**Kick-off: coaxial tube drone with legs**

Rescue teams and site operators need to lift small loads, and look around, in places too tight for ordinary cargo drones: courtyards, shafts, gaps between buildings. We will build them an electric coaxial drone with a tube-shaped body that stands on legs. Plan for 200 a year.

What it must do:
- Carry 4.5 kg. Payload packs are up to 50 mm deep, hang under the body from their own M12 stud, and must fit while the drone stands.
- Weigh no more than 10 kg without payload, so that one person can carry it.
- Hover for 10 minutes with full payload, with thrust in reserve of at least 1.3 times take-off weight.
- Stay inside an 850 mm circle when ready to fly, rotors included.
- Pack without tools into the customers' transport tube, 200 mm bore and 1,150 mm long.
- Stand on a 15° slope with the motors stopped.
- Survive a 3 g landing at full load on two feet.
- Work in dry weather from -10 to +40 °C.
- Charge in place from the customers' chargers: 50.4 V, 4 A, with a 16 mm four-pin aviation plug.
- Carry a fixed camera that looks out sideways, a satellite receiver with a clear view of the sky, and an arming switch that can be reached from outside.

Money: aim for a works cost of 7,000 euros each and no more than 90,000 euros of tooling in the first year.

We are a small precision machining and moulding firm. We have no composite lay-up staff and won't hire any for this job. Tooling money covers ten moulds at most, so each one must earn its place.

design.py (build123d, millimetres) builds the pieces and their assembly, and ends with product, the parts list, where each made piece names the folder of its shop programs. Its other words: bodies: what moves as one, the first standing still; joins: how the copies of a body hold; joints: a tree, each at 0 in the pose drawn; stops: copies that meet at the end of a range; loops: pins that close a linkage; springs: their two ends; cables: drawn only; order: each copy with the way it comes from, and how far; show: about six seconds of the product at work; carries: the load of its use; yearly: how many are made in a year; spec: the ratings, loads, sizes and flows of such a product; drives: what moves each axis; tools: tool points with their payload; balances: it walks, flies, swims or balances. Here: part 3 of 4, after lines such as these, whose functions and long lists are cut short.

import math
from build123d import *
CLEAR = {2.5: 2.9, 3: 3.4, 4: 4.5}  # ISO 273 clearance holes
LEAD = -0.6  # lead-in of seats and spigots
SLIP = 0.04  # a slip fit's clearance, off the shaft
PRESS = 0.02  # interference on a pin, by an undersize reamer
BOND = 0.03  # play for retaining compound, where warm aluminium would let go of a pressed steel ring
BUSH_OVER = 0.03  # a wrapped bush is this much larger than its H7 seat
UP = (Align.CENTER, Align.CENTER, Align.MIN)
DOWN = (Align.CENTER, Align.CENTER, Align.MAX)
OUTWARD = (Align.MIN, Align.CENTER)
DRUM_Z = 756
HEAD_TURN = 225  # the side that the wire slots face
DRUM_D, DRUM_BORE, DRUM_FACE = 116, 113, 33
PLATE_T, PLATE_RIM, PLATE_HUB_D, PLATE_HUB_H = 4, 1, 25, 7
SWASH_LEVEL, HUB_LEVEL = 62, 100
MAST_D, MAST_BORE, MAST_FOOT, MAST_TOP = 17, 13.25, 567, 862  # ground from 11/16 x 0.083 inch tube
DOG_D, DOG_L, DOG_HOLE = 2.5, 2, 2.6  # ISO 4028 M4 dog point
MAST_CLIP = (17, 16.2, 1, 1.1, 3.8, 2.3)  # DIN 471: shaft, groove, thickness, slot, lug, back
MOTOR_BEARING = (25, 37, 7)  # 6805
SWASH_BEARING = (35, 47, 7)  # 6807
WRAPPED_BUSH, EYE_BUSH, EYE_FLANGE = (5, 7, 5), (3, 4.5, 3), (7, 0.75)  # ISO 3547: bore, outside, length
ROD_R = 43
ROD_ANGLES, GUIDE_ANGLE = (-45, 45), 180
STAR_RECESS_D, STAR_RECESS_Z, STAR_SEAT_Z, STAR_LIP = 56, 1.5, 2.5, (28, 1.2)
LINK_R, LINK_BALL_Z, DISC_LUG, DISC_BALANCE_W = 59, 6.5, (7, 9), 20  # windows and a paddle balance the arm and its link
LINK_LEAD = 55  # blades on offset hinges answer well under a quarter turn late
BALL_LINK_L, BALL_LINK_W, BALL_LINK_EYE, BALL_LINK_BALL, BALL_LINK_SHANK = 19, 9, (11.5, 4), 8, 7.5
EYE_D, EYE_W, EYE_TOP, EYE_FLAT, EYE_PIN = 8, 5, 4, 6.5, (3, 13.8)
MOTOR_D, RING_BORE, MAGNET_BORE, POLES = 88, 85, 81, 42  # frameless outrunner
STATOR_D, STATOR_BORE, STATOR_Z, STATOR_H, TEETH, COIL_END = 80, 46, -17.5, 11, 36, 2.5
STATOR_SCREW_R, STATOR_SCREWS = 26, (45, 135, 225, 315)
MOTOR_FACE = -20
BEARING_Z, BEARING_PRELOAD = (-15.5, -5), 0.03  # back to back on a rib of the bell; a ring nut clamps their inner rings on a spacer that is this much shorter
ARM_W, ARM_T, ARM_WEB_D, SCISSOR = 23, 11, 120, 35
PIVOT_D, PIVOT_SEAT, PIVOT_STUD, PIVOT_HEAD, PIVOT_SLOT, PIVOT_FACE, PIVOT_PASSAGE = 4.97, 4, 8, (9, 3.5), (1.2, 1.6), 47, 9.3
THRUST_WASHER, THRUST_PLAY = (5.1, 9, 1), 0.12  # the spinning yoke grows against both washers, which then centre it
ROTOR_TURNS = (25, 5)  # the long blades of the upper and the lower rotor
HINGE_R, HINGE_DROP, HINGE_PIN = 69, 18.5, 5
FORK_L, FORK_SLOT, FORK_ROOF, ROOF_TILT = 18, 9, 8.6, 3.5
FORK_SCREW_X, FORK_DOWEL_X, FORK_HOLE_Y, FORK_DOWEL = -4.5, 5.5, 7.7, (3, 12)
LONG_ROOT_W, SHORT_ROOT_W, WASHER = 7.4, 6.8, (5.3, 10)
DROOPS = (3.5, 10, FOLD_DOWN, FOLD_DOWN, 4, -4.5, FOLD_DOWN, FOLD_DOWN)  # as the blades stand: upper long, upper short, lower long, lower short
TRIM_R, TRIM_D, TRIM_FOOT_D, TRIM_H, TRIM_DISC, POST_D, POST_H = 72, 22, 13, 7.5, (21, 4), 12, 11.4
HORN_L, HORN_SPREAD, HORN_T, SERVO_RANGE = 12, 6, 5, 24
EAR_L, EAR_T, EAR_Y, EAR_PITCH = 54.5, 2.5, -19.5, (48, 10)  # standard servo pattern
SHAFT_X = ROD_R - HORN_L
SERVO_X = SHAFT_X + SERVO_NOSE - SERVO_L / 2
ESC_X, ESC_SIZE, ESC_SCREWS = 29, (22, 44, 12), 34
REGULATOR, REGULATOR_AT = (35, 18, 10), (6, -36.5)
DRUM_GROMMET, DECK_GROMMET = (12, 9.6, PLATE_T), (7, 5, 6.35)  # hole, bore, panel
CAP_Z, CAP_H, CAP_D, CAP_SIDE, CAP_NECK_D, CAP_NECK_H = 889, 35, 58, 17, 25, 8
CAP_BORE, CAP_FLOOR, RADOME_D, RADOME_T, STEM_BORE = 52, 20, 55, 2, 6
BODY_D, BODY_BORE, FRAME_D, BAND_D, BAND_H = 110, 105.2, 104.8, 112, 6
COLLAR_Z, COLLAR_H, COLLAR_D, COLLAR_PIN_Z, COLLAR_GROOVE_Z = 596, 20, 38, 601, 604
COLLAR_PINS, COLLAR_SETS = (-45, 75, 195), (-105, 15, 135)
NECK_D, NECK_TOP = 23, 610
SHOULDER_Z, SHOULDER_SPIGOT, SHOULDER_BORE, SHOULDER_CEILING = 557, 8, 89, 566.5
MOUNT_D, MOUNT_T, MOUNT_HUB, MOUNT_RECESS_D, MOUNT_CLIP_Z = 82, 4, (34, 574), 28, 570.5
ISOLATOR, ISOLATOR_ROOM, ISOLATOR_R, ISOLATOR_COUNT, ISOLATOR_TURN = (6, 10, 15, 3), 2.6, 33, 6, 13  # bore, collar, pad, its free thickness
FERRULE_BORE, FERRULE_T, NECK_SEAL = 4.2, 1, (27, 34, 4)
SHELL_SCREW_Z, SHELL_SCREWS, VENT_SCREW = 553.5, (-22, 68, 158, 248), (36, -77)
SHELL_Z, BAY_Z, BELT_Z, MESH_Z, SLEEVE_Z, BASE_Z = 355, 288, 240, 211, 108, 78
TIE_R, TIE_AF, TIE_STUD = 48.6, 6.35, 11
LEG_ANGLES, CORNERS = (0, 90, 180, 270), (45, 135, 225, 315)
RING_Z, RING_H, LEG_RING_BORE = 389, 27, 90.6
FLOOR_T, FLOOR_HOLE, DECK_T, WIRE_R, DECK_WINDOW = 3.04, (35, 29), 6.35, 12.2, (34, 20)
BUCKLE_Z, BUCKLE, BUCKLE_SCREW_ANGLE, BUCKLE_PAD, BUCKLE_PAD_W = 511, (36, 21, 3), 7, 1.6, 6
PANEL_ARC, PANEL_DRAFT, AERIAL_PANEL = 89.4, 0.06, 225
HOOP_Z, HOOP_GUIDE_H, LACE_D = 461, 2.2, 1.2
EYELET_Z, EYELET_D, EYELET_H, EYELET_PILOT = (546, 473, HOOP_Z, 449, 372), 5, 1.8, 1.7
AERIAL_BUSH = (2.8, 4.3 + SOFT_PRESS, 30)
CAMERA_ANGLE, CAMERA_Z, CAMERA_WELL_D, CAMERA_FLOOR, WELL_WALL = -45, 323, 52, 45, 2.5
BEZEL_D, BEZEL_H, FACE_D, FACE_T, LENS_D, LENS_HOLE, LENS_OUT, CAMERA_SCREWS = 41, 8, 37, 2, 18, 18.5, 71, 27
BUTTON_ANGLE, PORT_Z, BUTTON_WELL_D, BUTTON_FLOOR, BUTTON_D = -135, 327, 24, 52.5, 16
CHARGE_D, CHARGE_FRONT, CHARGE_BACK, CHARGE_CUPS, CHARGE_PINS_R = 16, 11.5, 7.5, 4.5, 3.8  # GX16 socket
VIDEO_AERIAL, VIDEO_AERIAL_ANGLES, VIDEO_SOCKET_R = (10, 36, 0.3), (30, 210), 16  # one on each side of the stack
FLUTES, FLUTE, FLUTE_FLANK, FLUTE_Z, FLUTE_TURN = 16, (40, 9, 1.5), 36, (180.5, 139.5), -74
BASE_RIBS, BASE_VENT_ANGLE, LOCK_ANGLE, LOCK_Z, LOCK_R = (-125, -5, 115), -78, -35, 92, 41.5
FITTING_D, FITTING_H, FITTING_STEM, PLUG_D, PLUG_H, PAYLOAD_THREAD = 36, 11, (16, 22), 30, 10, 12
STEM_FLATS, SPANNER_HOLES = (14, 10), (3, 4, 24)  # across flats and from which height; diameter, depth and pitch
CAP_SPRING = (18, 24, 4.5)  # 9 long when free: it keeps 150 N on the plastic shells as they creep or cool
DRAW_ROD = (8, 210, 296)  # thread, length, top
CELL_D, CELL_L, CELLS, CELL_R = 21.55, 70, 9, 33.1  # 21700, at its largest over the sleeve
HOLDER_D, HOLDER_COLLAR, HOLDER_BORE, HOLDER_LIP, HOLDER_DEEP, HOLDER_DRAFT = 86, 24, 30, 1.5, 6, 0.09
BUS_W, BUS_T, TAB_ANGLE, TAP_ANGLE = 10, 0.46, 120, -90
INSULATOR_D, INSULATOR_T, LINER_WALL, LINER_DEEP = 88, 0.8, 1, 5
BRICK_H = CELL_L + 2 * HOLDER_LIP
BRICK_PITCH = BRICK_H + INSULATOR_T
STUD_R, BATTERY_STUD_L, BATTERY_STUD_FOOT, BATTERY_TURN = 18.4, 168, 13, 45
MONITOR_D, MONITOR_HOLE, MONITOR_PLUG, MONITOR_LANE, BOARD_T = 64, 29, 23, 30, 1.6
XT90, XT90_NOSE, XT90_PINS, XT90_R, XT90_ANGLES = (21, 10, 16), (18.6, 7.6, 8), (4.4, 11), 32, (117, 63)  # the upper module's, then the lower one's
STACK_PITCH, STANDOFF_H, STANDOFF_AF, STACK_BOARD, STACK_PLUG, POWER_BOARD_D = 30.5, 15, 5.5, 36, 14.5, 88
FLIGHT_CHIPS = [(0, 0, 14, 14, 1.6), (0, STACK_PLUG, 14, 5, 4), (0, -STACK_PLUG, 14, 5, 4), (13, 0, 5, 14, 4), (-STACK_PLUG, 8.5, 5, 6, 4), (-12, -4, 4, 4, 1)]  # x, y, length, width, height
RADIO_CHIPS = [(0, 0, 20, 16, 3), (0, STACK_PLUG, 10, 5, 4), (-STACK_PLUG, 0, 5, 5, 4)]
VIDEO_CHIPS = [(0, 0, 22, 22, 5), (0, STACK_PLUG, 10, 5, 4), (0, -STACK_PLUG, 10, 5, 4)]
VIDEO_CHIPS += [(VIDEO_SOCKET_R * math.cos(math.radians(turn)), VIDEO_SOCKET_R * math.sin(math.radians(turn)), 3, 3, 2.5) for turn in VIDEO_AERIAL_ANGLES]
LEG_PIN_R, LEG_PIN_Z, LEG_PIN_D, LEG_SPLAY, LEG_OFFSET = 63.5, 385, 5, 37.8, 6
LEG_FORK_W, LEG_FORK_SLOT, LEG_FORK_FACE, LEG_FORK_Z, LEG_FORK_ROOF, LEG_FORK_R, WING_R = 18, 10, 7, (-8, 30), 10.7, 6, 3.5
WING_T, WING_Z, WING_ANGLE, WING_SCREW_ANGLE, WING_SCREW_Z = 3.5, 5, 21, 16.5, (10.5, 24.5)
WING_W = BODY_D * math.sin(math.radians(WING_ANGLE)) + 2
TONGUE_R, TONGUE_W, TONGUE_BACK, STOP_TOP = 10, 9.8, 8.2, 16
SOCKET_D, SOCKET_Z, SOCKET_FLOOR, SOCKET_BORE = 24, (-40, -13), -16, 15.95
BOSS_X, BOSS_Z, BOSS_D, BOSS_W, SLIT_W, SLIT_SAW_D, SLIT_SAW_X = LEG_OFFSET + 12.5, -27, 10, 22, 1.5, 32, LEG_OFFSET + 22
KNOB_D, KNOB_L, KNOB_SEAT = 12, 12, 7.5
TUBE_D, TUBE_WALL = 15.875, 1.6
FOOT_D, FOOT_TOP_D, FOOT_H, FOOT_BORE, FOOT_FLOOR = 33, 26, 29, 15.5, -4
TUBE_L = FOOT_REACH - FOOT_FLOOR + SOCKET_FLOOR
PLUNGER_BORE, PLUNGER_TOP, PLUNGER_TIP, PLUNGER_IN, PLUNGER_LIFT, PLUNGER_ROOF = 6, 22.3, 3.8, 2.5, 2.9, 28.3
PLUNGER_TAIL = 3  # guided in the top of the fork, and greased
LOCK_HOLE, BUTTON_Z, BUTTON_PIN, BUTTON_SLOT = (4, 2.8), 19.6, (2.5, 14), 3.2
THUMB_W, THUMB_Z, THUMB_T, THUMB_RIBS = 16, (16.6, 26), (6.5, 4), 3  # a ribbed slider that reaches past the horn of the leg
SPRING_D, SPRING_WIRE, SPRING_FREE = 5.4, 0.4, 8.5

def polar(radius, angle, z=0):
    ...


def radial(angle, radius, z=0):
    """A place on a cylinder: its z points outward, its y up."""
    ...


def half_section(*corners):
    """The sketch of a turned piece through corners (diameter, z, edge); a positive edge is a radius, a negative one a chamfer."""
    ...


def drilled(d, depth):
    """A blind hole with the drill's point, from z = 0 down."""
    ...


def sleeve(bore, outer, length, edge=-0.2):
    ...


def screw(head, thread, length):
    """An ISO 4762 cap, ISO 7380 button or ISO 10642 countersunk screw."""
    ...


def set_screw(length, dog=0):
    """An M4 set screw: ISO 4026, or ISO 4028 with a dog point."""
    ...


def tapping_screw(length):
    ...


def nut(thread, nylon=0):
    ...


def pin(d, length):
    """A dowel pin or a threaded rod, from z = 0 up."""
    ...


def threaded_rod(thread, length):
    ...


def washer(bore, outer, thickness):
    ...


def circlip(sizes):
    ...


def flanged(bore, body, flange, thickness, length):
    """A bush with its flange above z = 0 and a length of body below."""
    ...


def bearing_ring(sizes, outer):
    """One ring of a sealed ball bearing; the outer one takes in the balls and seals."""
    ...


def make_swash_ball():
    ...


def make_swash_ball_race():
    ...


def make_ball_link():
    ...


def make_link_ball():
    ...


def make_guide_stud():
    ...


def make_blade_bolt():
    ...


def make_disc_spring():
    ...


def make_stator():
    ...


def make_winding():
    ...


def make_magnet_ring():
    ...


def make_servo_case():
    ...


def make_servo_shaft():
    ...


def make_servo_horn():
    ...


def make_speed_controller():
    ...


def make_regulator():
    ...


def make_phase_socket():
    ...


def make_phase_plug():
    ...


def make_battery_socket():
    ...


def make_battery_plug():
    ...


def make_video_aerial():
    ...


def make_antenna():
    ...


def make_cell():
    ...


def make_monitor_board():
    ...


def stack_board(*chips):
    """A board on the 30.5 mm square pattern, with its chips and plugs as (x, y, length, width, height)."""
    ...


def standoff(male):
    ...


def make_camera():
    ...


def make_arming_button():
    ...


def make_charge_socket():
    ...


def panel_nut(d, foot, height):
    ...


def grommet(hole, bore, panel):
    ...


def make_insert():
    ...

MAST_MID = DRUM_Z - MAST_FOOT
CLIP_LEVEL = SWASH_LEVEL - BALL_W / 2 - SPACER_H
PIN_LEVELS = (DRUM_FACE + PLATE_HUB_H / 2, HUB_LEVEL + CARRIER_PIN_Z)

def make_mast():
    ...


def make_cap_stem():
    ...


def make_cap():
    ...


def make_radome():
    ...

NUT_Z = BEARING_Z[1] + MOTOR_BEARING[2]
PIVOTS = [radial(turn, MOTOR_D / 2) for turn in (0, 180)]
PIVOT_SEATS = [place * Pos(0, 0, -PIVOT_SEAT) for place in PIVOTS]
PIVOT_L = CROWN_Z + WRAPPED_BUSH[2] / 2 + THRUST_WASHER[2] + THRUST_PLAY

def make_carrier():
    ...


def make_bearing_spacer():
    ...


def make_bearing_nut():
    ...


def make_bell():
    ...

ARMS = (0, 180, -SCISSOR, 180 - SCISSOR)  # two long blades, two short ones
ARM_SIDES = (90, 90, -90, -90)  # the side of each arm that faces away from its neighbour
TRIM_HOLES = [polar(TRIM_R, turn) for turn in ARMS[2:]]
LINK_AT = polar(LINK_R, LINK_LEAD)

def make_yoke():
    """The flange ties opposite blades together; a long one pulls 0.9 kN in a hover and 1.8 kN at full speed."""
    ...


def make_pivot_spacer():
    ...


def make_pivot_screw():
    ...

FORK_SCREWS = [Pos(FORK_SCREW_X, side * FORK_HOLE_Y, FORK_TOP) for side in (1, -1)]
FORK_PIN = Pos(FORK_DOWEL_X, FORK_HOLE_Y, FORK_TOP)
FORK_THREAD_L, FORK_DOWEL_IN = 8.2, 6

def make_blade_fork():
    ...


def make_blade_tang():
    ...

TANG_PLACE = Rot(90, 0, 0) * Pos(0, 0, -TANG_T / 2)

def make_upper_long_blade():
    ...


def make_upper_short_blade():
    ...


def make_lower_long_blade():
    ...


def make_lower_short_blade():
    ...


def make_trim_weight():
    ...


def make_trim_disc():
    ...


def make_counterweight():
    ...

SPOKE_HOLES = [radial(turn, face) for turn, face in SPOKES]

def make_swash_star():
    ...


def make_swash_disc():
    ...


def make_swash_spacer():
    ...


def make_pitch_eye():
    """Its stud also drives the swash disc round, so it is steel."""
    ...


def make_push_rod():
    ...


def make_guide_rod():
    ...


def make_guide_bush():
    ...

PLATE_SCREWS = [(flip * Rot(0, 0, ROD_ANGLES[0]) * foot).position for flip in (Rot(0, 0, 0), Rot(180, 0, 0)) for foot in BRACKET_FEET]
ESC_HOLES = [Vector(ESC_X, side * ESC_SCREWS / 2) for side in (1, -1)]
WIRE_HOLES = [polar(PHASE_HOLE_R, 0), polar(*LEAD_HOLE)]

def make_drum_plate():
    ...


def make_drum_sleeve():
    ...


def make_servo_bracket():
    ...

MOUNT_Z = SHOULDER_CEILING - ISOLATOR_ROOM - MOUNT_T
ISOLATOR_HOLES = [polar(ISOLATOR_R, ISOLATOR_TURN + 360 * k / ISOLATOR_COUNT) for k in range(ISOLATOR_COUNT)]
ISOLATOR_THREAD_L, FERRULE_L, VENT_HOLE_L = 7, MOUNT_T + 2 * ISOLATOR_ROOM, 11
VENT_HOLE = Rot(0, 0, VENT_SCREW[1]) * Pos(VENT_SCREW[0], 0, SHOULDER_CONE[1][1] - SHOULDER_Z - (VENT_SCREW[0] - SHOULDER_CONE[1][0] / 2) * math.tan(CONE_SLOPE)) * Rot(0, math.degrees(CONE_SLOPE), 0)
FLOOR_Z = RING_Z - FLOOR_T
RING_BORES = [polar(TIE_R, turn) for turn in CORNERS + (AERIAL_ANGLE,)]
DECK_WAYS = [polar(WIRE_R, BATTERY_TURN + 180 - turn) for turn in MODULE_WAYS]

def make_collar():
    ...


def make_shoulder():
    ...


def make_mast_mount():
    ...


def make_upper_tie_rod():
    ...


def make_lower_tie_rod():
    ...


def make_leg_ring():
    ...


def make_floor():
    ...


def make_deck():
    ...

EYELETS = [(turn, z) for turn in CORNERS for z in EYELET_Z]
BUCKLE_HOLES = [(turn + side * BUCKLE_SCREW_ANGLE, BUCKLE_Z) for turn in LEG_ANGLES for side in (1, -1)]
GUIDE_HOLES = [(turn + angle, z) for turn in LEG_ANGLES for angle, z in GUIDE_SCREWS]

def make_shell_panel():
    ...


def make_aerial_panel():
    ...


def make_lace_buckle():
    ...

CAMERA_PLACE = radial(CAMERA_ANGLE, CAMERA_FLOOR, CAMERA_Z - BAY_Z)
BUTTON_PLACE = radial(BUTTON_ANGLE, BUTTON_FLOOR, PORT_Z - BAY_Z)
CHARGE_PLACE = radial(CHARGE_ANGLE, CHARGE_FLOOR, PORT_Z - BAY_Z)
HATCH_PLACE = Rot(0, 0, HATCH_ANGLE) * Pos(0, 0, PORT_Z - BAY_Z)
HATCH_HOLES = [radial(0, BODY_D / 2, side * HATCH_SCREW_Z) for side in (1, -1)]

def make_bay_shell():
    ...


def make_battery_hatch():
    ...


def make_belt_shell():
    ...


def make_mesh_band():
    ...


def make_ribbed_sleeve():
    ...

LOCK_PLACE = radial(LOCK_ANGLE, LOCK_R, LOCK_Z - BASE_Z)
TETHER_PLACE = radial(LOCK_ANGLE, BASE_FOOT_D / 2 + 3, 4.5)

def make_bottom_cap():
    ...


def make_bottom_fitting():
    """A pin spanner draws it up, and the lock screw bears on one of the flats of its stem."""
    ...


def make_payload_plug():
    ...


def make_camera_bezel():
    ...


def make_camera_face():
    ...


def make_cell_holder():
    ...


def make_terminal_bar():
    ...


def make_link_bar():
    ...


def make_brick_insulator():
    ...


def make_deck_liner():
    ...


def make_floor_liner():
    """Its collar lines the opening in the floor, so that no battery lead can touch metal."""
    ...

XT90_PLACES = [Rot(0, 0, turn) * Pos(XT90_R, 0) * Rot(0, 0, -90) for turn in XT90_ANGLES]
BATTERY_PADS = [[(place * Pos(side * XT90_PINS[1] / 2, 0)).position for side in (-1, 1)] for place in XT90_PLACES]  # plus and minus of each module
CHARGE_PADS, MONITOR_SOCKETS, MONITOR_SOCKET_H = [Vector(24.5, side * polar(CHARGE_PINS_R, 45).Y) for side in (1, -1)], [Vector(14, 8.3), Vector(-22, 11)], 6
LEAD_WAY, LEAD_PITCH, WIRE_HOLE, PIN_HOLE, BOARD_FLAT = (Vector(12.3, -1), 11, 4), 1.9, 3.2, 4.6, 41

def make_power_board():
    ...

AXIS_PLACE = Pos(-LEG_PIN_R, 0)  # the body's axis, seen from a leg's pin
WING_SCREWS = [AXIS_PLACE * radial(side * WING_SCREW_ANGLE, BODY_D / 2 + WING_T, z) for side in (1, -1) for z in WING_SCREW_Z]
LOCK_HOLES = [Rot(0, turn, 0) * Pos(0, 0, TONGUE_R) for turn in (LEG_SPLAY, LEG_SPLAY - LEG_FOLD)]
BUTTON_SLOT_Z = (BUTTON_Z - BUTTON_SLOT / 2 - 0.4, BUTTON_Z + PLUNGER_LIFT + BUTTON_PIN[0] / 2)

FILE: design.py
PLUNGER_D, TAIL_D = PLUNGER_BORE - 1.5 * SLIP, PLUNGER_TAIL - 2 * SLIP
BUTTON_PIN_X = -2.7
CLAMP_HOLE = Pos(BOSS_X, 0) * radial(90, BOSS_W / 2, BOSS_Z)


def make_leg_fork():
    low, high = LEG_FORK_Z
    with BuildPart() as part:
        with BuildSketch(Plane.XY.offset(WING_Z)) as wings:
            with Locations(AXIS_PLACE):
                Circle(BODY_D / 2 + WING_T)
                Rectangle(BODY_D, WING_W, align=OUTWARD, mode=Mode.INTERSECT)
            Rectangle(2 * LEG_FORK_FACE, LEG_FORK_W)
            fillet(wings.vertices().filter_by(lambda v: abs(abs(v.Y) - LEG_FORK_W / 2) < 1e-4 and v.X < 0), WING_R)
        extrude(amount=high - WING_Z)
        with Locations((LEG_FORK_FACE, 0, low)):
            Box(3 * LEG_FORK_FACE, LEG_FORK_W, high - low, align=(Align.MAX, Align.CENTER, Align.MIN))
        fillet(part.edges().filter_by(Axis.Y).group_by(Axis.X)[-1], LEG_FORK_R)
        with Locations(AXIS_PLACE):
            Cylinder(FRAME_D / 2, 4 * high, mode=Mode.SUBTRACT)  # bears on the leg ring
            with Locations((0, 0, WING_Z)):
                Cylinder(BODY_D / 2, high, align=DOWN, mode=Mode.SUBTRACT)  # lies over the edges of two panels
        with Locations((0, 0, LEG_FORK_ROOF)):
            Box(BODY_D, LEG_FORK_SLOT, high, align=DOWN, mode=Mode.SUBTRACT)
        Cylinder((LEG_PIN_D - PRESS) / 2, LEG_FORK_W, rotation=(90, 0, 0), mode=Mode.SUBTRACT)
        Cylinder(PLUNGER_BORE / 2, PLUNGER_ROOF, align=UP, mode=Mode.SUBTRACT)
        Cylinder(PLUNGER_TAIL / 2, high, align=UP, mode=Mode.SUBTRACT)
        with BuildSketch(Plane.YZ):
            with Locations((0, sum(BUTTON_SLOT_Z) / 2)):
                SlotOverall(BUTTON_SLOT_Z[1] - BUTTON_SLOT_Z[0], BUTTON_SLOT, rotation=90)
        extrude(amount=LEG_FORK_FACE, mode=Mode.SUBTRACT)
        with Locations(*WING_SCREWS):
            Cylinder(CLEAR[3] / 2, 3 * WING_T, align=DOWN, mode=Mode.SUBTRACT)
    return part.part


def make_leg_socket():
    low, high = SOCKET_Z
    horn = [(Rot(0, 0, -LEG_SPLAY) * Pos(x, z)).position for x, z in ((LEG_FORK_FACE, 0), (LEG_FORK_FACE, STOP_TOP), (LEG_FORK_FACE + 4, STOP_TOP), (LEG_FORK_FACE + 7, 6))]
    with BuildPart() as part:
        with BuildSketch(Plane.XZ) as tongue:
            Circle(TONGUE_R)
            Polygon((-TONGUE_R, 0), (-TONGUE_R, high), (SOCKET_D, high), *[(p.X, p.Y) for p in horn[::-1]], align=None)
            with PolarLocations(TONGUE_BACK, 1, 180 - LEG_SPLAY):
                Rectangle(TONGUE_R, 2 * TONGUE_R, align=OUTWARD, mode=Mode.SUBTRACT)  # clears the shell
            fillet(tongue.vertices().filter_by(lambda v: abs(math.hypot(v.X, v.Y) - TONGUE_R) < 1e-4 and v.X > 0 and abs(v.Y) > 1e-4), 1.7)
            fillet(tongue.vertices().sort_by_distance(horn[2])[0], 2.5)
            Circle(LEG_PIN_D / 2 + 0.015, mode=Mode.SUBTRACT)
        extrude(amount=TONGUE_W / 2, both=True)
        with Locations((LEG_OFFSET, 0, low)):
            Cylinder(SOCKET_D / 2, -2 * low, align=UP, mode=Mode.INTERSECT)
            Cylinder(SOCKET_D / 2, high - low, align=UP)
        with BuildSketch(Plane.XZ):
            with Locations((BOSS_X - BOSS_D / 2, BOSS_Z)):
                SlotCenterToCenter(BOSS_D, BOSS_D)
        extrude(amount=BOSS_W / 2, both=True)
        with Locations((LEG_OFFSET, 0, SOCKET_FLOOR)):
            Cylinder(SOCKET_BORE / 2, SOCKET_FLOOR - low, align=DOWN, mode=Mode.SUBTRACT)
        chamfer(part.edges().group_by(Axis.Z)[0].sort_by(SortBy.RADIUS)[0], -LEAD)
        with BuildSketch(Plane.XZ):
            with Locations((SLIT_SAW_X, BOSS_Z - SLIT_SAW_D / 2)):
                SlotCenterToCenter(SLIT_SAW_D, SLIT_SAW_D, rotation=90)
        extrude(amount=SLIT_W / 2, both=True, mode=Mode.SUBTRACT)
        with Locations(CLAMP_HOLE):
            Hole(2, BOSS_W)
            Hole(2.15, BOSS_W / 2)
        with Locations(*LOCK_HOLES):
            add(drilled(*LOCK_HOLE), mode=Mode.SUBTRACT)
    return part.part


def make_clamp_knob():
    with BuildPart() as part:
        revolve(half_section((CLEAR[4], 0), (KNOB_D - 3, 0), (KNOB_D, 3, 2), (KNOB_D, KNOB_L, 1), (7.5, KNOB_L), (7.5, KNOB_SEAT), (CLEAR[4], KNOB_SEAT)), Axis.Z)
    return part.part


def make_leg_tube():
    return washer(TUBE_D - 2 * TUBE_WALL, TUBE_D, TUBE_L)

def make_foot():
    with BuildPart() as part:
        Sphere(FOOT_D / 2, arc_size2=0, align=DOWN)
        revolve(half_section((0, 0), (FOOT_D, 0), (FOOT_D - 0.4, 3), (FOOT_D - 2, 4), (FOOT_TOP_D, FOOT_H, 1.5), (0, FOOT_H)), Axis.Z)
        with Locations((0, 0, FOOT_FLOOR)):
            Cylinder(FOOT_BORE / 2, 2 * FOOT_H, align=UP, mode=Mode.SUBTRACT)
    return part.part


def lock_plunger(stock):
    """With some stock on the two rounds that are ground."""
    tip, top, d, tail, edge = TONGUE_R - PLUNGER_IN, LEG_FORK_Z[1], PLUNGER_D + stock, TAIL_D + stock, -0.2 - stock / 2
    with BuildPart() as part:
        body = [(d, TONGUE_R, edge), (d, PLUNGER_TOP, edge), (tail, PLUNGER_TOP), (tail, top, edge), (0, top)]
        revolve(half_section((0, tip), (PLUNGER_TIP, tip, -0.3), (PLUNGER_TIP, TONGUE_R), *body), Axis.Z)
        with Locations((0, 0, BUTTON_Z)):
            Cylinder((BUTTON_PIN[0] + BOND) / 2, 2 * d, rotation=(0, 90, 0), mode=Mode.SUBTRACT)
    return part.part


def make_lock_plunger():
    return lock_plunger(0)


def make_lock_button():
    (low, high), (foot, top), face = THUMB_Z, THUMB_T, LEG_FORK_FACE + 0.3
    with BuildPart() as part:
        with BuildSketch(Plane.XZ) as side:
            Polygon((face, low), (face + foot, low), (face + top, high), (face, high), align=None)
            fillet(side.vertices().filter_by(lambda v: v.X > face + 1), 0.8)
            with Locations(*[(face + foot + (top - foot) * share, low + (high - low) * share) for share in ((k + 1) / (THUMB_RIBS + 1) for k in range(THUMB_RIBS))]):
                Circle(0.6)
        extrude(amount=THUMB_W / 2, both=True)
        with Locations(radial(0, BUTTON_PIN_X + BUTTON_PIN[1], BUTTON_Z)):
            Cylinder((BUTTON_PIN[0] + 0.1) / 2, BUTTON_PIN[1], align=DOWN, mode=Mode.SUBTRACT)
    return part.part


def make_lock_spring():
    return washer(SPRING_D - 2 * SPRING_WIRE, SPRING_D, PLUNGER_ROOF - PLUNGER_TOP)


# ---------------------------------------------------------------- places
FLIP = Rot(180, 0, 0)


def level(z):
    return Pos(0, 0, z)


def each(frames, *places):
    return [frame * place for frame in frames for place in places]


# head: the upper half first, then the lower one, which is the same turned over
DRUM = level(DRUM_Z) * Rot(0, 0, HEAD_TURN)
ENDS = [DRUM, DRUM * FLIP]
ROTORS = [level(DRUM_Z) * Rot(0, 0, ROTOR_TURNS[0]), level(DRUM_Z) * Rot(0, 0, ROTOR_TURNS[1]) * Rot(0, 180, 0)]
MAST = DRUM * level(-MAST_MID)
PLATES, STARS, CARRIERS = (each(ENDS, level(z)) for z in (DRUM_FACE, SWASH_LEVEL, HUB_LEVEL))
DISCS, HUBS = each(ROTORS, level(SWASH_LEVEL) * Rot(0, 0, LINK_LEAD - 90)), each(ROTORS, level(HUB_LEVEL))
MAST_CLIPS = each(ENDS, level(CLIP_LEVEL - MAST_CLIP[2])) + [MAST * level(MOUNT_CLIP_Z - MAST_FOOT - MAST_CLIP[2])]
HEAD_DOGS = each(ENDS, *[radial(turn, MAST_D / 2 + 6 - DOG_L, z) for z in PIN_LEVELS for turn in (90, 270)])
MOTOR_BEARINGS = each(CARRIERS, *map(level, BEARING_Z))
STATOR_BOLTS = each(CARRIERS, *[Pos(polar(STATOR_SCREW_R, turn, MOTOR_FACE)) * FLIP for turn in STATOR_SCREWS])
PIVOT_SPACERS, PIVOT_SCREWS = each(HUBS, *PIVOTS), each(HUBS, *PIVOT_SEATS)
PIVOT_BUSHES = each(PIVOT_SPACERS, level(PIVOT_FACE - MOTOR_D / 2))
THRUST_WASHERS = each(PIVOT_SCREWS, level(PIVOT_L - THRUST_WASHER[2]))
EYES = each(HUBS, Pos(LINK_AT))
EYE_PINS, EYE_BUSHES = each(EYES, radial(0, -EYE_PIN[1] / 2)), each(EYES, radial(0, EYE_W / 2), radial(180, EYE_W / 2))
PITCH_BALLS = each(DISCS, Pos(0, LINK_R, LINK_BALL_Z) * Rot(0, 0, 90) * Rot(0, 180, 0))
GUIDES = each(STARS, Rot(0, 0, GUIDE_ANGLE) * Pos(ROD_R, 0))
GUIDE_STUDS = each(STARS, SPOKE_HOLES[2])
BUSHES = each(PLATES, Pos(polar(ROD_R, GUIDE_ANGLE)))
CONTROLLERS = each(PLATES, Pos(ESC_X, 0, -PLATE_T))
PHASE_PLUGS = each(PLATES, Pos(WIRE_HOLES[0]))
CONTROLLER_SCREWS = each(PLATES, *map(Pos, ESC_HOLES))
PLATE_BOLTS = each(PLATES, *map(Pos, PLATE_SCREWS))

# servos: each has a rod to the swashplate on its own side, then one to the other
DRIVES = each(ENDS, Rot(0, 0, ROD_ANGLES[0]))
SERVOS = each(DRIVES, Pos(SHAFT_X, 0))
BRACKETS = each(DRIVES, Pos(SERVO_X, EAR_Y) * Rot(90, 0, 0))
SERVO_SCREWS = each(DRIVES, *[Pos(SERVO_X + side * EAR_PITCH[0] / 2, 0) * radial(90, EAR_Y + EAR_T, way * EAR_PITCH[1] / 2) for side in (1, -1) for way in (1, -1)])
REGULATORS = each(DRIVES, Pos(*REGULATOR_AT, DRUM_FACE - PLATE_T))
HORN_SCREWS = each(SERVOS, radial(90, -BALL_LINK_W / 2))
RODS = each(DRIVES, Pos(ROD_R, 0), Pos(ROD_R, 0) * Rot(0, 180, 0))
HORN_BALLS = each(RODS, level(HORN_SPREAD) * Rot(0, 180, 0))
STAR_BALLS = each(RODS, level(SWASH_LEVEL) * Rot(0, 0, 90))
BALLS = HORN_BALLS + STAR_BALLS + PITCH_BALLS
BALL_BOLTS = each(HORN_BALLS, radial(90, BALL_LINK_W / 2)) + each(DRIVES, *[radial(0, ROD_R + BALL_LINK_W / 2, way * SWASH_LEVEL) for way in (1, -1)]) + each(PITCH_BALLS, radial(90, BALL_LINK_W / 2))

# blades: x points along the arm and z up on both rotors
FORKS = [hub * Rot(0, 0, turn) * Pos(HINGE_R, 0) * upright * level(-HINGE_DROP) for hub, upright in zip(HUBS, (Location(), FLIP)) for turn in ARMS]
LONG = [k for k in range(len(FORKS)) if k % 4 < 2]
BLADE_SHIFT = (LONG_ROOT_W - FORK_SLOT) / 2 + 1  # a long blade lies against its plain washer
BLADES = [fork * Pos(0, BLADE_SHIFT * (k in LONG)) * Rot(0, DROOPS[k], 0) for k, fork in enumerate(FORKS)]
BLADE_BUSHES = each(BLADES, radial(90, -WRAPPED_BUSH[2] / 2))
TANGS = [BLADES[k] * TANG_PLACE for k in LONG]
BLADE_BOLTS = [fork * radial(side, ARM_W / 2) for fork, side in zip(FORKS, ARM_SIDES + ARM_SIDES[::-1])]
BLADE_NUTS = each(BLADE_BOLTS, level(-ARM_W) * FLIP)
PLAIN_WASHERS = each(FORKS, radial(90, -FORK_SLOT / 2)) + [fork * radial(-90, -FORK_SLOT / 2) for k, fork in enumerate(FORKS) if k not in LONG]
DISC_SPRINGS = [FORKS[k] * radial(-90, -FORK_SLOT / 2) for k in LONG]
FORK_BOLTS = each(FORKS, *[place * level(ARM_T) for place in FORK_SCREWS])
FORK_DOWELS = each(FORKS, FORK_PIN * level(-FORK_DOWEL_IN))
POST, TRIM = (HUBS[0] * Pos(hole) * level(ARM_T / 2) for hole in TRIM_HOLES)

# body
COLLAR_DOGS = [radial(turn, MAST_D / 2 + 12 - DOG_L, COLLAR_PIN_Z) for turn in COLLAR_PINS]
COLLAR_SCREWS = [radial(turn, (NECK_D - SLIP) / 2 + 8, COLLAR_PIN_Z) for turn in COLLAR_SETS]
ISOLATORS = each([level(MOUNT_Z) * Pos(centre) for centre in ISOLATOR_HOLES], level(MOUNT_T), FLIP)
FERRULES = each(ISOLATORS[1::2], level(ISOLATOR_ROOM))
ISOLATOR_SCREWS = each(FERRULES, level(FERRULE_T))
PANELS = [Rot(0, 0, AERIAL_PANEL + 90 * k) * level(SHELL_Z) for k in range(1, 5)]
SHELL_BOLTS = [radial(turn, BAND_D / 2, SHELL_SCREW_Z) for turn in SHELL_SCREWS]
UPPER_TIES = [Rot(0, 0, turn) * Pos(TIE_R, 0, SHOULDER_Z - SHOULDER_SPIGOT) * Rot(0, 0, 90) for turn in CORNERS]
LOWER_TIES = [Rot(0, 0, turn) * Pos(TIE_R, 0, FLOOR_Z) * Rot(0, 0, 90) for turn in LEG_ANGLES]
DECK_Z = BAY_Z - DECK_T
FRAME_BOLTS = [Pos(polar(TIE_R, turn, FLOOR_Z)) * FLIP for turn in CORNERS]
DECK_BOLTS = [Pos(polar(TIE_R, turn, DECK_Z)) * FLIP for turn in LEG_ANGLES]
BUCKLES = [Rot(0, 0, turn) * level(BUCKLE_Z) for turn in LEG_ANGLES]
LACE_SCREWS = [radial(turn, BODY_D / 2 + EYELET_H, z) for turn, z in EYELETS] + [radial(turn, BODY_D / 2, z) for turn, z in GUIDE_HOLES]
BUCKLE_SCREWS = [radial(turn, BODY_D / 2 + BUCKLE[2], z) for turn, z in BUCKLE_HOLES]
BEZEL, BUTTON, CHARGE = each([level(BAY_Z)], CAMERA_PLACE, BUTTON_PLACE, CHARGE_PLACE * Pos(0, 0, -WELL_WALL))
CAMERA_BOLTS = each([BEZEL], *[Pos(side * CAMERA_SCREWS / 2, 0, BEZEL_H) for side in (1, -1)])
HATCH_COVER = level(BAY_Z) * HATCH_PLACE
HATCH_SCREWS = each([HATCH_COVER], *HATCH_HOLES)
LOCK, TETHER = level(BASE_Z) * LOCK_PLACE, level(BASE_Z) * TETHER_PLACE
LOCK_SCREW = radial(LOCK_ANGLE, STEM_FLATS[0] / 2 + 35, LOCK_Z)
FITTING = level(BASE_Z) * Rot(0, 0, LOCK_ANGLE)

# battery: one module stands on the floor, the other hangs under the deck
BODY = Rot(0, 0, BATTERY_TURN)
MODULES = each([level(RING_Z) * BODY, level(DECK_Z) * BODY * Rot(0, 180, 0)], level(INSULATOR_T))
LINERS, INSULATORS = each(MODULES, level(-INSULATOR_T)), each(MODULES, level(BRICK_H), level(BRICK_PITCH + BRICK_H))
BRICKS = each(MODULES, level(BRICK_H / 2), level(BRICK_PITCH + BRICK_H / 2))
HOLDERS = each(BRICKS, level(-CELL_L / 2), FLIP * level(-CELL_L / 2))
CELL_PLACES = each(BRICKS, *PolarLocations(CELL_R, CELLS).local_locations)
MONITORS = each(MODULES, level(2 * BRICK_PITCH))
STUD_ENDS = [Pos(side * STUD_R, 0) for side in (1, -1)]
BATTERY_STUDS = each(MODULES, *[end * level(BATTERY_STUD_L - BATTERY_STUD_FOOT) for end in STUD_ENDS])
BATTERY_NUTS = each([liner * FLIP * level(plate) for liner, plate in zip(LINERS, (FLOOR_T, DECK_T))] + each(MONITORS, level(BOARD_T)), *STUD_ENDS)
STACK = [level(FLOOR_Z - (k + 1) * (STANDOFF_H + BOARD_T)) * BODY for k in range(4)]  # power, flight controller, radio, video
STACK_CORNERS = GridLocations(STACK_PITCH, STACK_PITCH, 2, 2).local_locations
TOP_STANDOFFS = each([STACK[0] * level(BOARD_T)], *STACK_CORNERS)
STANDOFFS = each(STACK[:-1], *[corner * FLIP for corner in STACK_CORNERS])
FLOOR_SCREWS = each(TOP_STANDOFFS, level(STANDOFF_H + FLOOR_T))
STACK_SCREWS = each(STACK[-1:], *[corner * FLIP for corner in STACK_CORNERS])
BATTERY_SOCKETS = each(STACK[:1], *XT90_PLACES)
BATTERY_PLUGS = each(BATTERY_SOCKETS, level(-XT90[2]))
VIDEO_AERIALS = [STACK[3] * level(BOARD_T + 1.3) * Rot(0, 0, turn) for turn in VIDEO_AERIAL_ANGLES]

# legs
LEG_FORKS = [Rot(0, 0, turn) * Pos(LEG_PIN_R, 0, LEG_PIN_Z) for turn in LEG_ANGLES]
LEGS = each(LEG_FORKS, Rot(0, -LEG_SPLAY, 0))
LEG_PINS = each(LEG_FORKS, radial(90, -LEG_FORK_W / 2))
WING_BOLTS = each(LEG_FORKS, *WING_SCREWS)
BUTTON_PINS = each(LEG_FORKS, radial(0, BUTTON_PIN_X, BUTTON_Z))
TUBES = each(LEGS, Pos(LEG_OFFSET, 0, SOCKET_FLOOR - TUBE_L))
FEET = each(TUBES, level(-FOOT_FLOOR))
KNOBS = each(LEGS, CLAMP_HOLE)
CLAMP_SCREWS = each(KNOBS, level(KNOB_SEAT))


if __name__ == "__main__":
    radome, plate, bush, controller, bracket = make_radome(), make_drum_plate(), make_guide_bush(), make_speed_controller(), make_servo_bracket()
    servo_case, servo_shaft, horn, push_rod, ball_link, link_ball = make_servo_case(), make_servo_shaft(), make_servo_horn(), make_push_rod(), make_ball_link(), make_link_ball()
    spacer, swash_ball, race, star, disc, guide_stud, guide_rod = make_swash_spacer(), make_swash_ball(), make_swash_ball_race(), make_swash_star(), make_swash_disc(), make_guide_stud(), make_guide_rod()
    carrier, stator, winding, magnet_ring, bell, yoke = make_carrier(), make_stator(), make_winding(), make_magnet_ring(), make_bell(), make_yoke()
    pivot_spacer, pivot_screw, eye, fork, blade_bolt = make_pivot_spacer(), make_pivot_screw(), make_pitch_eye(), make_blade_fork(), make_blade_bolt()
    upper_long, upper_short, lower_long, lower_short = make_upper_long_blade(), make_upper_short_blade(), make_lower_long_blade(), make_lower_short_blade()
    upper_tie, lower_tie, panel, buckle = make_upper_tie_rod(), make_lower_tie_rod(), make_shell_panel(), make_lace_buckle()
    cell, holder, terminal_bar, link_bar, monitor = make_cell(), make_cell_holder(), make_terminal_bar(), make_link_bar(), make_monitor_board()
    leg_fork, socket, tube, foot, knob = make_leg_fork(), make_leg_socket(), make_leg_tube(), make_foot(), make_clamp_knob()
    plunger, lock_button, spring = make_lock_plunger(), make_lock_button(), make_lock_spring()
    motor_rings, swash_rings = ([bearing_ring(sizes, outer) for outer in (False, True)] for sizes in (MOTOR_BEARING, SWASH_BEARING))
    mast_clip, bearing_spacer, bearing_nut, tang, regulator = circlip(MAST_CLIP), make_bearing_spacer(), make_bearing_nut(), make_blade_tang(), make_regulator()
    phase_socket, phase_plug, battery_socket, battery_plug = make_phase_socket(), make_phase_plug(), make_battery_socket(), make_battery_plug()
    brick_insulator, video_aerial, thrust_washer, button_pin = make_brick_insulator(), make_video_aerial(), washer(*THRUST_WASHER), pin(*BUTTON_PIN)
    isolator, ferrule = flanged(*ISOLATOR, MOUNT_T / 2), flanged(FERRULE_BORE, ISOLATOR[0], ISOLATOR[2], FERRULE_T, FERRULE_L)
    button_m3 = {length: screw("button", 3, length) for length in (6, 8, 10, 12, 14)}
    button_m4 = {length: screw("button", 4, length) for length in (16, 18, 20, 35)}
    cap_m4 = {length: screw("cap", 4, length) for length in (16, 20, 30, 40)}
    floor_screw, camera_screw, lace_screw, buckle_screw = screw("countersunk", 3, 8), screw("cap", 2.5, 16), tapping_screw(4.5), tapping_screw(6.5)
    short_dog, long_dog, collar_screw, lock_nut = set_screw(6, DOG_L), set_screw(12, DOG_L), set_screw(8), nut(4, 1.8)
    dowel, eye_pin, leg_pin, battery_stud = pin(*FORK_DOWEL), pin(*EYE_PIN), pin(LEG_PIN_D, LEG_FORK_W), threaded_rod(4, BATTERY_STUD_L)
    wrapped_bush, plain_washer, disc_spring = sleeve(WRAPPED_BUSH[0], WRAPPED_BUSH[1] + BUSH_OVER, WRAPPED_BUSH[2], -0.3), washer(*WASHER, 1), make_disc_spring()
    eye_bush = flanged(EYE_BUSH[0], EYE_BUSH[1] + BUSH_OVER, *EYE_FLANGE, EYE_BUSH[2] - EYE_FLANGE[1])
    top_standoff, male_standoff, drum_grommet, deck_grommet = standoff(False), standoff(True), grommet(*DRUM_GROMMET), grommet(*DECK_GROMMET)

    assembly = Compound(children=[
        MAST * make_mast(),  # Mast-1
        level(MAST_TOP) * make_cap_stem(),  # Cap stem-1
        level(CAP_Z) * make_cap(),  # Cap-1
        level(CAP_Z + CAP_FLOOR) * make_antenna(),  # Satellite antenna-1
        level(CAP_Z + CAP_H - RADOME_T) * radome,  # Radome-1
        *[place * mast_clip for place in MAST_CLIPS],  # Mast circlip
        *[place * short_dog for place in HEAD_DOGS],  # Head dog screw
        *[place * plate for place in PLATES],  # Drum plate
        DRUM * level(PLATE_RIM - DRUM_FACE) * make_drum_sleeve(),  # Drum sleeve-1
        *[place * bush for place in BUSHES],  # Guide bush
        *[place * drum_grommet for place in each(PLATES, Pos(WIRE_HOLES[1]))],  # Drum grommet
        *[place * phase_socket for place in PHASE_PLUGS],  # Phase socket
        *[place * phase_plug for place in PHASE_PLUGS],  # Phase plug
        *[place * regulator for place in REGULATORS],  # Servo regulator
        *[place * controller for place in CONTROLLERS],  # Speed controller
        *[place * button_m3[8] for place in CONTROLLER_SCREWS],  # Controller screw
        *[place * bracket for place in BRACKETS],  # Servo bracket
        *[place * button_m3[10] for place in PLATE_BOLTS],  # Bracket screw
        *[place * servo_case for place in SERVOS],  # Servo case
        *[place * servo_shaft for place in SERVOS],  # Servo shaft
        *[place * horn for place in SERVOS],  # Servo horn
        *[place * button_m3[6] for place in HORN_SCREWS],  # Horn screw
        *[place * button_m3[8] for place in SERVO_SCREWS],  # Servo screw
        *[place * level(HORN_SPREAD + BALL_LINK_L) * push_rod for place in RODS],  # Push rod
        *[place * ball_link for place in BALLS],  # Ball link
        *[place * link_ball for place in BALLS],  # Link ball
        *[place * button_m3[14] for place in BALL_BOLTS],  # Ball bolt
        *[place * level(CLIP_LEVEL) * spacer for place in ENDS],  # Swash spacer
        *[place * swash_ball for place in STARS],  # Swash ball
        *[place * race for place in STARS],  # Swash ball race
        *[place * star for place in STARS],  # Swash star
        *[place * guide_stud for place in GUIDE_STUDS],  # Guide stud
        *[place * guide_rod for place in GUIDES],  # Guide rod
        *[place * level(STAR_SEAT_Z) * swash_rings[0] for place in STARS],  # Swash bearing inner
        *[place * level(STAR_SEAT_Z) * swash_rings[1] for place in STARS],  # Swash bearing outer
        *[place * disc for place in DISCS],  # Swash disc
        *[place * carrier for place in CARRIERS],  # Stator carrier
        *[place * level(STATOR_Z) * stator for place in CARRIERS],  # Stator
        *[place * level(STATOR_Z) * winding for place in CARRIERS],  # Winding
        *[place * button_m3[8] for place in STATOR_BOLTS],  # Stator screw
        *[place * motor_rings[0] for place in MOTOR_BEARINGS],  # Motor bearing inner
        *[place * motor_rings[1] for place in MOTOR_BEARINGS],  # Motor bearing outer
        *[place * level(BEARING_Z[0] + MOTOR_BEARING[2]) * bearing_spacer for place in CARRIERS],  # Bearing spacer
        *[place * level(NUT_Z) * bearing_nut for place in CARRIERS],  # Bearing nut
        *[place * bell for place in HUBS],  # Bell
        *[place * magnet_ring for place in HUBS],  # Magnet ring
        *[place * yoke for place in HUBS],  # Yoke
        *[place * pivot_spacer for place in PIVOT_SPACERS],  # Pivot spacer
        *[place * wrapped_bush for place in PIVOT_BUSHES],  # Pivot bush
        *[place * pivot_screw for place in PIVOT_SCREWS],  # Pivot screw
        *[place * thrust_washer for place in THRUST_WASHERS],  # Thrust washer
        *[place * eye for place in EYES],  # Pitch eye
        *[place * eye_bush for place in EYE_BUSHES],  # Eye bush
        *[place * eye_pin for place in EYE_PINS],  # Eye pin
        *[place * fork for place in FORKS],  # Blade fork
        *[place * dowel for place in FORK_DOWELS],  # Fork dowel
        *[place * button_m4[18] for place in FORK_BOLTS],  # Fork screw
        *[place * upper_long for place in BLADES[0:2]],  # Upper long blade
        *[place * upper_short for place in BLADES[2:4]],  # Upper short blade
        *[place * lower_long for place in BLADES[4:6]],  # Lower long blade
        *[place * lower_short for place in BLADES[6:8]],  # Lower short blade
        *[place * tang for place in TANGS],  # Blade tang
        *[place * wrapped_bush for place in BLADE_BUSHES],  # Blade bush
        *[place * plain_washer for place in PLAIN_WASHERS],  # Blade washer
        *[place * disc_spring for place in DISC_SPRINGS],  # Disc spring
        *[place * blade_bolt for place in BLADE_BOLTS],  # Blade bolt
        *[place * lock_nut for place in BLADE_NUTS],  # Blade nut
        TRIM * make_trim_weight(),  # Trim weight-1
        TRIM * level(TRIM_H) * make_trim_disc(),  # Trim disc-1
        TRIM * level(TRIM_H + TRIM_DISC[1]) * button_m4[20],  # Trim screw-1
        POST * make_counterweight(),  # Counterweight-1
        POST * level(POST_H) * cap_m4[20],  # Counterweight screw-1
        level(COLLAR_Z) * make_collar(),  # Collar-1
        *[place * long_dog for place in COLLAR_DOGS],  # Collar dog screw
        *[place * collar_screw for place in COLLAR_SCREWS],  # Collar set screw
        level(SHOULDER_Z) * make_shoulder(),  # Shoulder-1
        level(MOUNT_Z) * make_mast_mount(),  # Mast mount-1
        level(MOUNT_HUB[1]) * washer(*NECK_SEAL),  # Neck seal-1
        *[place * isolator for place in ISOLATORS],  # Isolator pad
        *[place * ferrule for place in FERRULES],  # Isolator ferrule
        *[place * button_m4[16] for place in ISOLATOR_SCREWS],  # Isolator screw
        level(SHOULDER_Z) * VENT_HOLE * button_m3[6],  # Vent screw-1
        *[place * upper_tie for place in UPPER_TIES],  # Upper tie rod
        level(RING_Z) * make_leg_ring(),  # Leg ring-1
        level(FLOOR_Z) * make_floor(),  # Floor-1
        Pos(RING_BORES[-1]) * level(FLOOR_Z) * washer(*AERIAL_BUSH),  # Aerial bush-1
        *[place * cap_m4[40] for place in FRAME_BOLTS],  # Frame screw
        *[place * lower_tie for place in LOWER_TIES],  # Lower tie rod
        level(DECK_Z) * make_deck(),  # Deck-1
        *[level(BAY_Z) * Pos(place) * deck_grommet for place in DECK_WAYS],  # Deck grommet
        *[place * cap_m4[16] for place in DECK_BOLTS],  # Deck screw
        *[place * cell for place in CELL_PLACES],  # Cell
        *[place * holder for place in HOLDERS],  # Cell holder
        *[place * terminal_bar for place in HOLDERS],  # Terminal bar
        *[place * link_bar for place in HOLDERS],  # Link bar
        LINERS[0] * make_floor_liner(),  # Floor liner-1
        LINERS[1] * make_deck_liner(),  # Deck liner-1
        *[place * brick_insulator for place in INSULATORS],  # Brick insulator
        *[place * monitor for place in MONITORS],  # Cell monitor
        *[place * battery_stud for place in BATTERY_STUDS],  # Battery stud
        *[place * lock_nut for place in BATTERY_NUTS],  # Battery nut
        *[place * top_standoff for place in TOP_STANDOFFS],  # Top standoff
        *[place * floor_screw for place in FLOOR_SCREWS],  # Floor screw
        *[place * male_standoff for place in STANDOFFS],  # Stack standoff
        STACK[0] * make_power_board(),  # Power board-1
        *[place * battery_socket for place in BATTERY_SOCKETS],  # Battery socket
        *[place * battery_plug for place in BATTERY_PLUGS],  # Battery plug
        STACK[1] * stack_board(*FLIGHT_CHIPS),  # Flight controller-1
        STACK[2] * stack_board(*RADIO_CHIPS),  # Radio-1
        STACK[3] * stack_board(*VIDEO_CHIPS),  # Video transmitter-1
        *[place * video_aerial for place in VIDEO_AERIALS],  # Video aerial
        *[place * button_m3[6] for place in STACK_SCREWS],  # Stack screw
        *[place * panel for place in PANELS[:-1]],  # Shell panel
        PANELS[-1] * make_aerial_panel(),  # Aerial panel-1
        *[place * button_m3[10] for place in SHELL_BOLTS],  # Shell screw
        *[place * buckle for place in BUCKLES],  # Lace buckle
        *[place * buckle_screw for place in BUCKLE_SCREWS],  # Buckle screw
        *[place * lace_screw for place in LACE_SCREWS + [TETHER]],  # Lace screw
        level(BAY_Z) * make_bay_shell(),  # Bay shell-1
        HATCH_COVER * make_battery_hatch(),  # Battery hatch-1
        *[place * buckle_screw for place in HATCH_SCREWS],  # Hatch screw
        BEZEL * level(-WELL_WALL) * make_camera(),  # Camera-1

        BEZEL * make_camera_bezel(),  # Camera bezel-1
        BEZEL * level(BEZEL_H - FACE_T) * make_camera_face(),  # Camera face-1
        *[place * camera_screw for place in CAMERA_BOLTS],  # Camera screw
        BUTTON * make_arming_button(),  # Arming button-1
        BUTTON * level(2 - WELL_WALL) * panel_nut(BUTTON_D, -5, 3),  # Button nut-1
        CHARGE * make_charge_socket(),  # Charge socket-1
        CHARGE * level(WELL_WALL - 2) * panel_nut(CHARGE_D, 2, 2),  # Charge socket nut-1
        level(BELT_Z) * make_belt_shell(),  # Belt shell-1
        level(MESH_Z) * make_mesh_band(),  # Mesh band-1
        level(SLEEVE_Z) * Rot(0, 0, FLUTE_TURN) * make_ribbed_sleeve(),  # Ribbed sleeve-1
        level(BASE_Z) * make_bottom_cap(),  # Bottom cap-1
        LOCK * make_insert(),  # Lock insert-1
        LOCK_SCREW * button_m4[35],  # Lock screw-1
        level(DRAW_ROD[2]) * threaded_rod(*DRAW_ROD[:2]),  # Draw rod-1
        level(BAY_Z) * nut(DRAW_ROD[0]),  # Draw rod nut-1
        level(BASE_Z) * washer(*CAP_SPRING),  # Cap spring-1
        FITTING * make_bottom_fitting(),  # Bottom fitting-1
        level(BASE_Z - FITTING_H) * make_payload_plug(),  # Payload plug-1
        *[place * leg_fork for place in LEG_FORKS],  # Leg fork
        *[place * button_m3[12] for place in WING_BOLTS],  # Wing screw
        *[place * leg_pin for place in LEG_PINS],  # Leg pin
        *[place * plunger for place in LEG_FORKS],  # Lock plunger
        *[place * lock_button for place in LEG_FORKS],  # Lock button
        *[place * button_pin for place in BUTTON_PINS],  # Button pin
        *[place * level(PLUNGER_TOP) * spring for place in LEG_FORKS],  # Lock spring
        *[place * socket for place in LEGS],  # Leg socket
        *[place * knob for place in KNOBS],  # Clamp knob
        *[place * cap_m4[30] for place in CLAMP_SCREWS],  # Clamp screw
        *[place * tube for place in TUBES],  # Leg tube
        *[place * foot for place in FEET],  # Foot
    ])


# ---------------------------------------------------------------- cables
POWER_D, PHASE_D, LEAD_D, CAP_LEAD_D, TAP_D, BEND = 3.6, 2.4, 1.6, 1.8, 1, 3.15  # 10 and 14 AWG in PTFE; bend radius in diameters
# A lead of several cores is drawn as one cable, and the sleeves that guard the wires in the mast's slots are left out
RED, BLACK_WIRE, WHITE = "red plastic", "black plastic", "white plastic"
SUPPLY_LANE, PHASE_LANE, LEAD_LANES, LEAD_SPREAD, CAP_LANE = (-1.6, 4.2), 2, (-2.3, -0.4), 0.85, -4.6  # in the mast
BOARD_TOP = FLOOR_Z - STANDOFF_H
PLUG_TOPS = [BOARD_TOP - k * (STANDOFF_H + BOARD_T) + 4 for k in range(4)]
ESC_FACE = DRUM_FACE - PLATE_T - ESC_SIZE[2] / 2 - 1
TAB_Z = (HOLDER_LIP, BRICK_H - HOLDER_LIP, BRICK_PITCH + HOLDER_LIP, BRICK_PITCH + BRICK_H - HOLDER_LIP)
MONITOR_TOP, TAP_R = 2 * BRICK_PITCH + BOARD_T + 5, 13.5
# the seven taps of a module: angle and level of the tab, angle of the lane up the bore, and place along the plug
TAP_BESIDE = TAB_ANGLE - 12
TAPS = [(TAP_BESIDE, 0, 54, 6), (-TAP_ANGLE, 1, 65, 4), (TAP_BESIDE, 2, 76, 2), (-TAP_ANGLE, 3, 90, 0), (TAP_ANGLE, 0, -78, 2.5), (TAP_ANGLE, 2, -90, 0), (-TAP_BESIDE, 3, -TAP_BESIDE, -5)]


def xyz(vector):
    return [round(value, 4) for value in vector]


def seen(place, *points):
    """Points given in a place's own frame."""
    return [(place * Pos(Vector(point))).position for point in points]


def over(point, *heights):
    return [Vector(point.X, point.Y, z) for z in heights]


def cable(d, finish, corners):
    """Straight runs from corner to corner, with round bends."""
    ways = [(b - a).normalized() for a, b in zip(corners, corners[1:])]
    through = [(corners[0], ways[0])]
    for corner, before, after in zip(corners[1:], ways, ways[1:]):
        reach = BEND * d * math.tan(math.radians(before.get_angle(after)) / 2)
        through += [(corner - before * reach, before), (corner + after * reach, after)]
    return {"d": d, "finish": finish, "through": [["frame", xyz(point), xyz(heading)] for point, heading in through + [(corners[-1], ways[-1])]]}


def lace(start, end):
    """A steel cord that lies on the shell between two places (angle, z, radius); its crimped end loops are left out."""
    def point(share):
        turn, z, radius = (a + (b - a) * share for a, b in zip(start, end))
        return polar(radius, turn, z)

    return {"d": LACE_D, "finish": "stainless steel", "through": [["frame", xyz(point(k / 4)), xyz((point(k / 4 + 0.01) - point(k / 4 - 0.01)).normalized())] for k in range(5)]}


def from_controller(slot, x, y):
    """From a plug of the flight controller up through the battery to a lane of the mast."""
    return seen(BODY, *over(LEAD_WAY[0] + Vector(0, (slot - 2) * LEAD_PITCH), PLUG_TOPS[1], RING_Z + 30)) + seen(MAST, (x, y, -70))


def battery_cables():
    """Each module ends in its own plug. The link between its bricks has slack, so that it is soldered before they are closed."""
    upper, lower = MODULES
    first, last, beside = (polar(WIRE_R, turn) for turn in (TAB_ANGLE, -TAB_ANGLE, -TAB_ANGLE / 2))
    slack = [*over(last, TAB_Z[1]), *[polar(17, side * (TAB_ANGLE + 2), BRICK_H / 2) for side in (-1, 1)], *over(first, TAB_Z[2] - BUS_T)]
    cables = [cable(POWER_D, BLACK_WIRE, seen(module, *slack)) for module in MODULES]
    from_tabs = (over(first, TAB_Z[0] - BUS_T), [*over(last, TAB_Z[3], TAB_Z[3] - 15), *over(beside, TAB_Z[2] + 25)])
    cups, bridge, loop = BOARD_TOP - BOARD_T - 2 * XT90[2], BOARD_TOP + 6, BOARD_FLAT + 7
    for finish, start, lane, pad in zip((RED, BLACK_WIRE), from_tabs, (first, beside), BATTERY_PADS[0]):
        round_board = [*over(lane, bridge), *over(Vector(lane.X, loop), bridge, cups - 12), *over(pad, cups - 12, cups)]
        cables += [cable(POWER_D, finish, seen(upper, *start) + seen(BODY, *round_board))]
    (plus, minus), aside = BATTERY_PADS[1], (16, -4, BAY_Z + 19)
    cables += [cable(POWER_D, RED, seen(lower, *from_tabs[0], *over(first, -DECK_T - 14)) + seen(BODY, *over(plus, BAY_Z + 30, cups)))]
    return cables + [cable(POWER_D, BLACK_WIRE, seen(lower, *from_tabs[1], *over(beside, -DECK_T - 16)) + seen(BODY, aside, *over(minus, BAY_Z + 23, cups)))]


def monitor_cables(m):
    """The seven taps from the bars of a module to its monitor, and the monitor's lead to the power board."""
    cables, arch = [], MONITOR_TOP + 5.5
    for turn, tab, lane, x in TAPS:
        z, plug = TAB_Z[tab] + BUS_T * (tab % 2), Vector(x, math.copysign(MONITOR_PLUG, lane))
        across = [polar(TAP_R, turn, z + 6), polar(TAP_R, lane, z + 60)] if lane != turn else []
        cables += [cable(TAP_D, WHITE, seen(MODULES[m], polar(TAP_R, turn, z), *across, polar(TAP_R, lane, arch), *over(plug, arch, MONITOR_TOP)))]
    plug, lane, socket = polar(MONITOR_PLUG + 2, MONITOR_LANE), polar(WIRE_R, MONITOR_LANE), MONITOR_SOCKETS[m]
    down = seen(MODULES[m], *over(plug, MONITOR_TOP, arch), *over(lane, arch, (-5, -DECK_T - 9)[m]))
    heights = ((BOARD_TOP + MONITOR_SOCKET_H + 2, BOARD_TOP + MONITOR_SOCKET_H), (BAY_Z + 24, BOARD_TOP - BOARD_T - MONITOR_SOCKET_H))[m]
    return cables + [cable(LEAD_D, WHITE, down + seen(BODY, *over(socket, *heights)))]
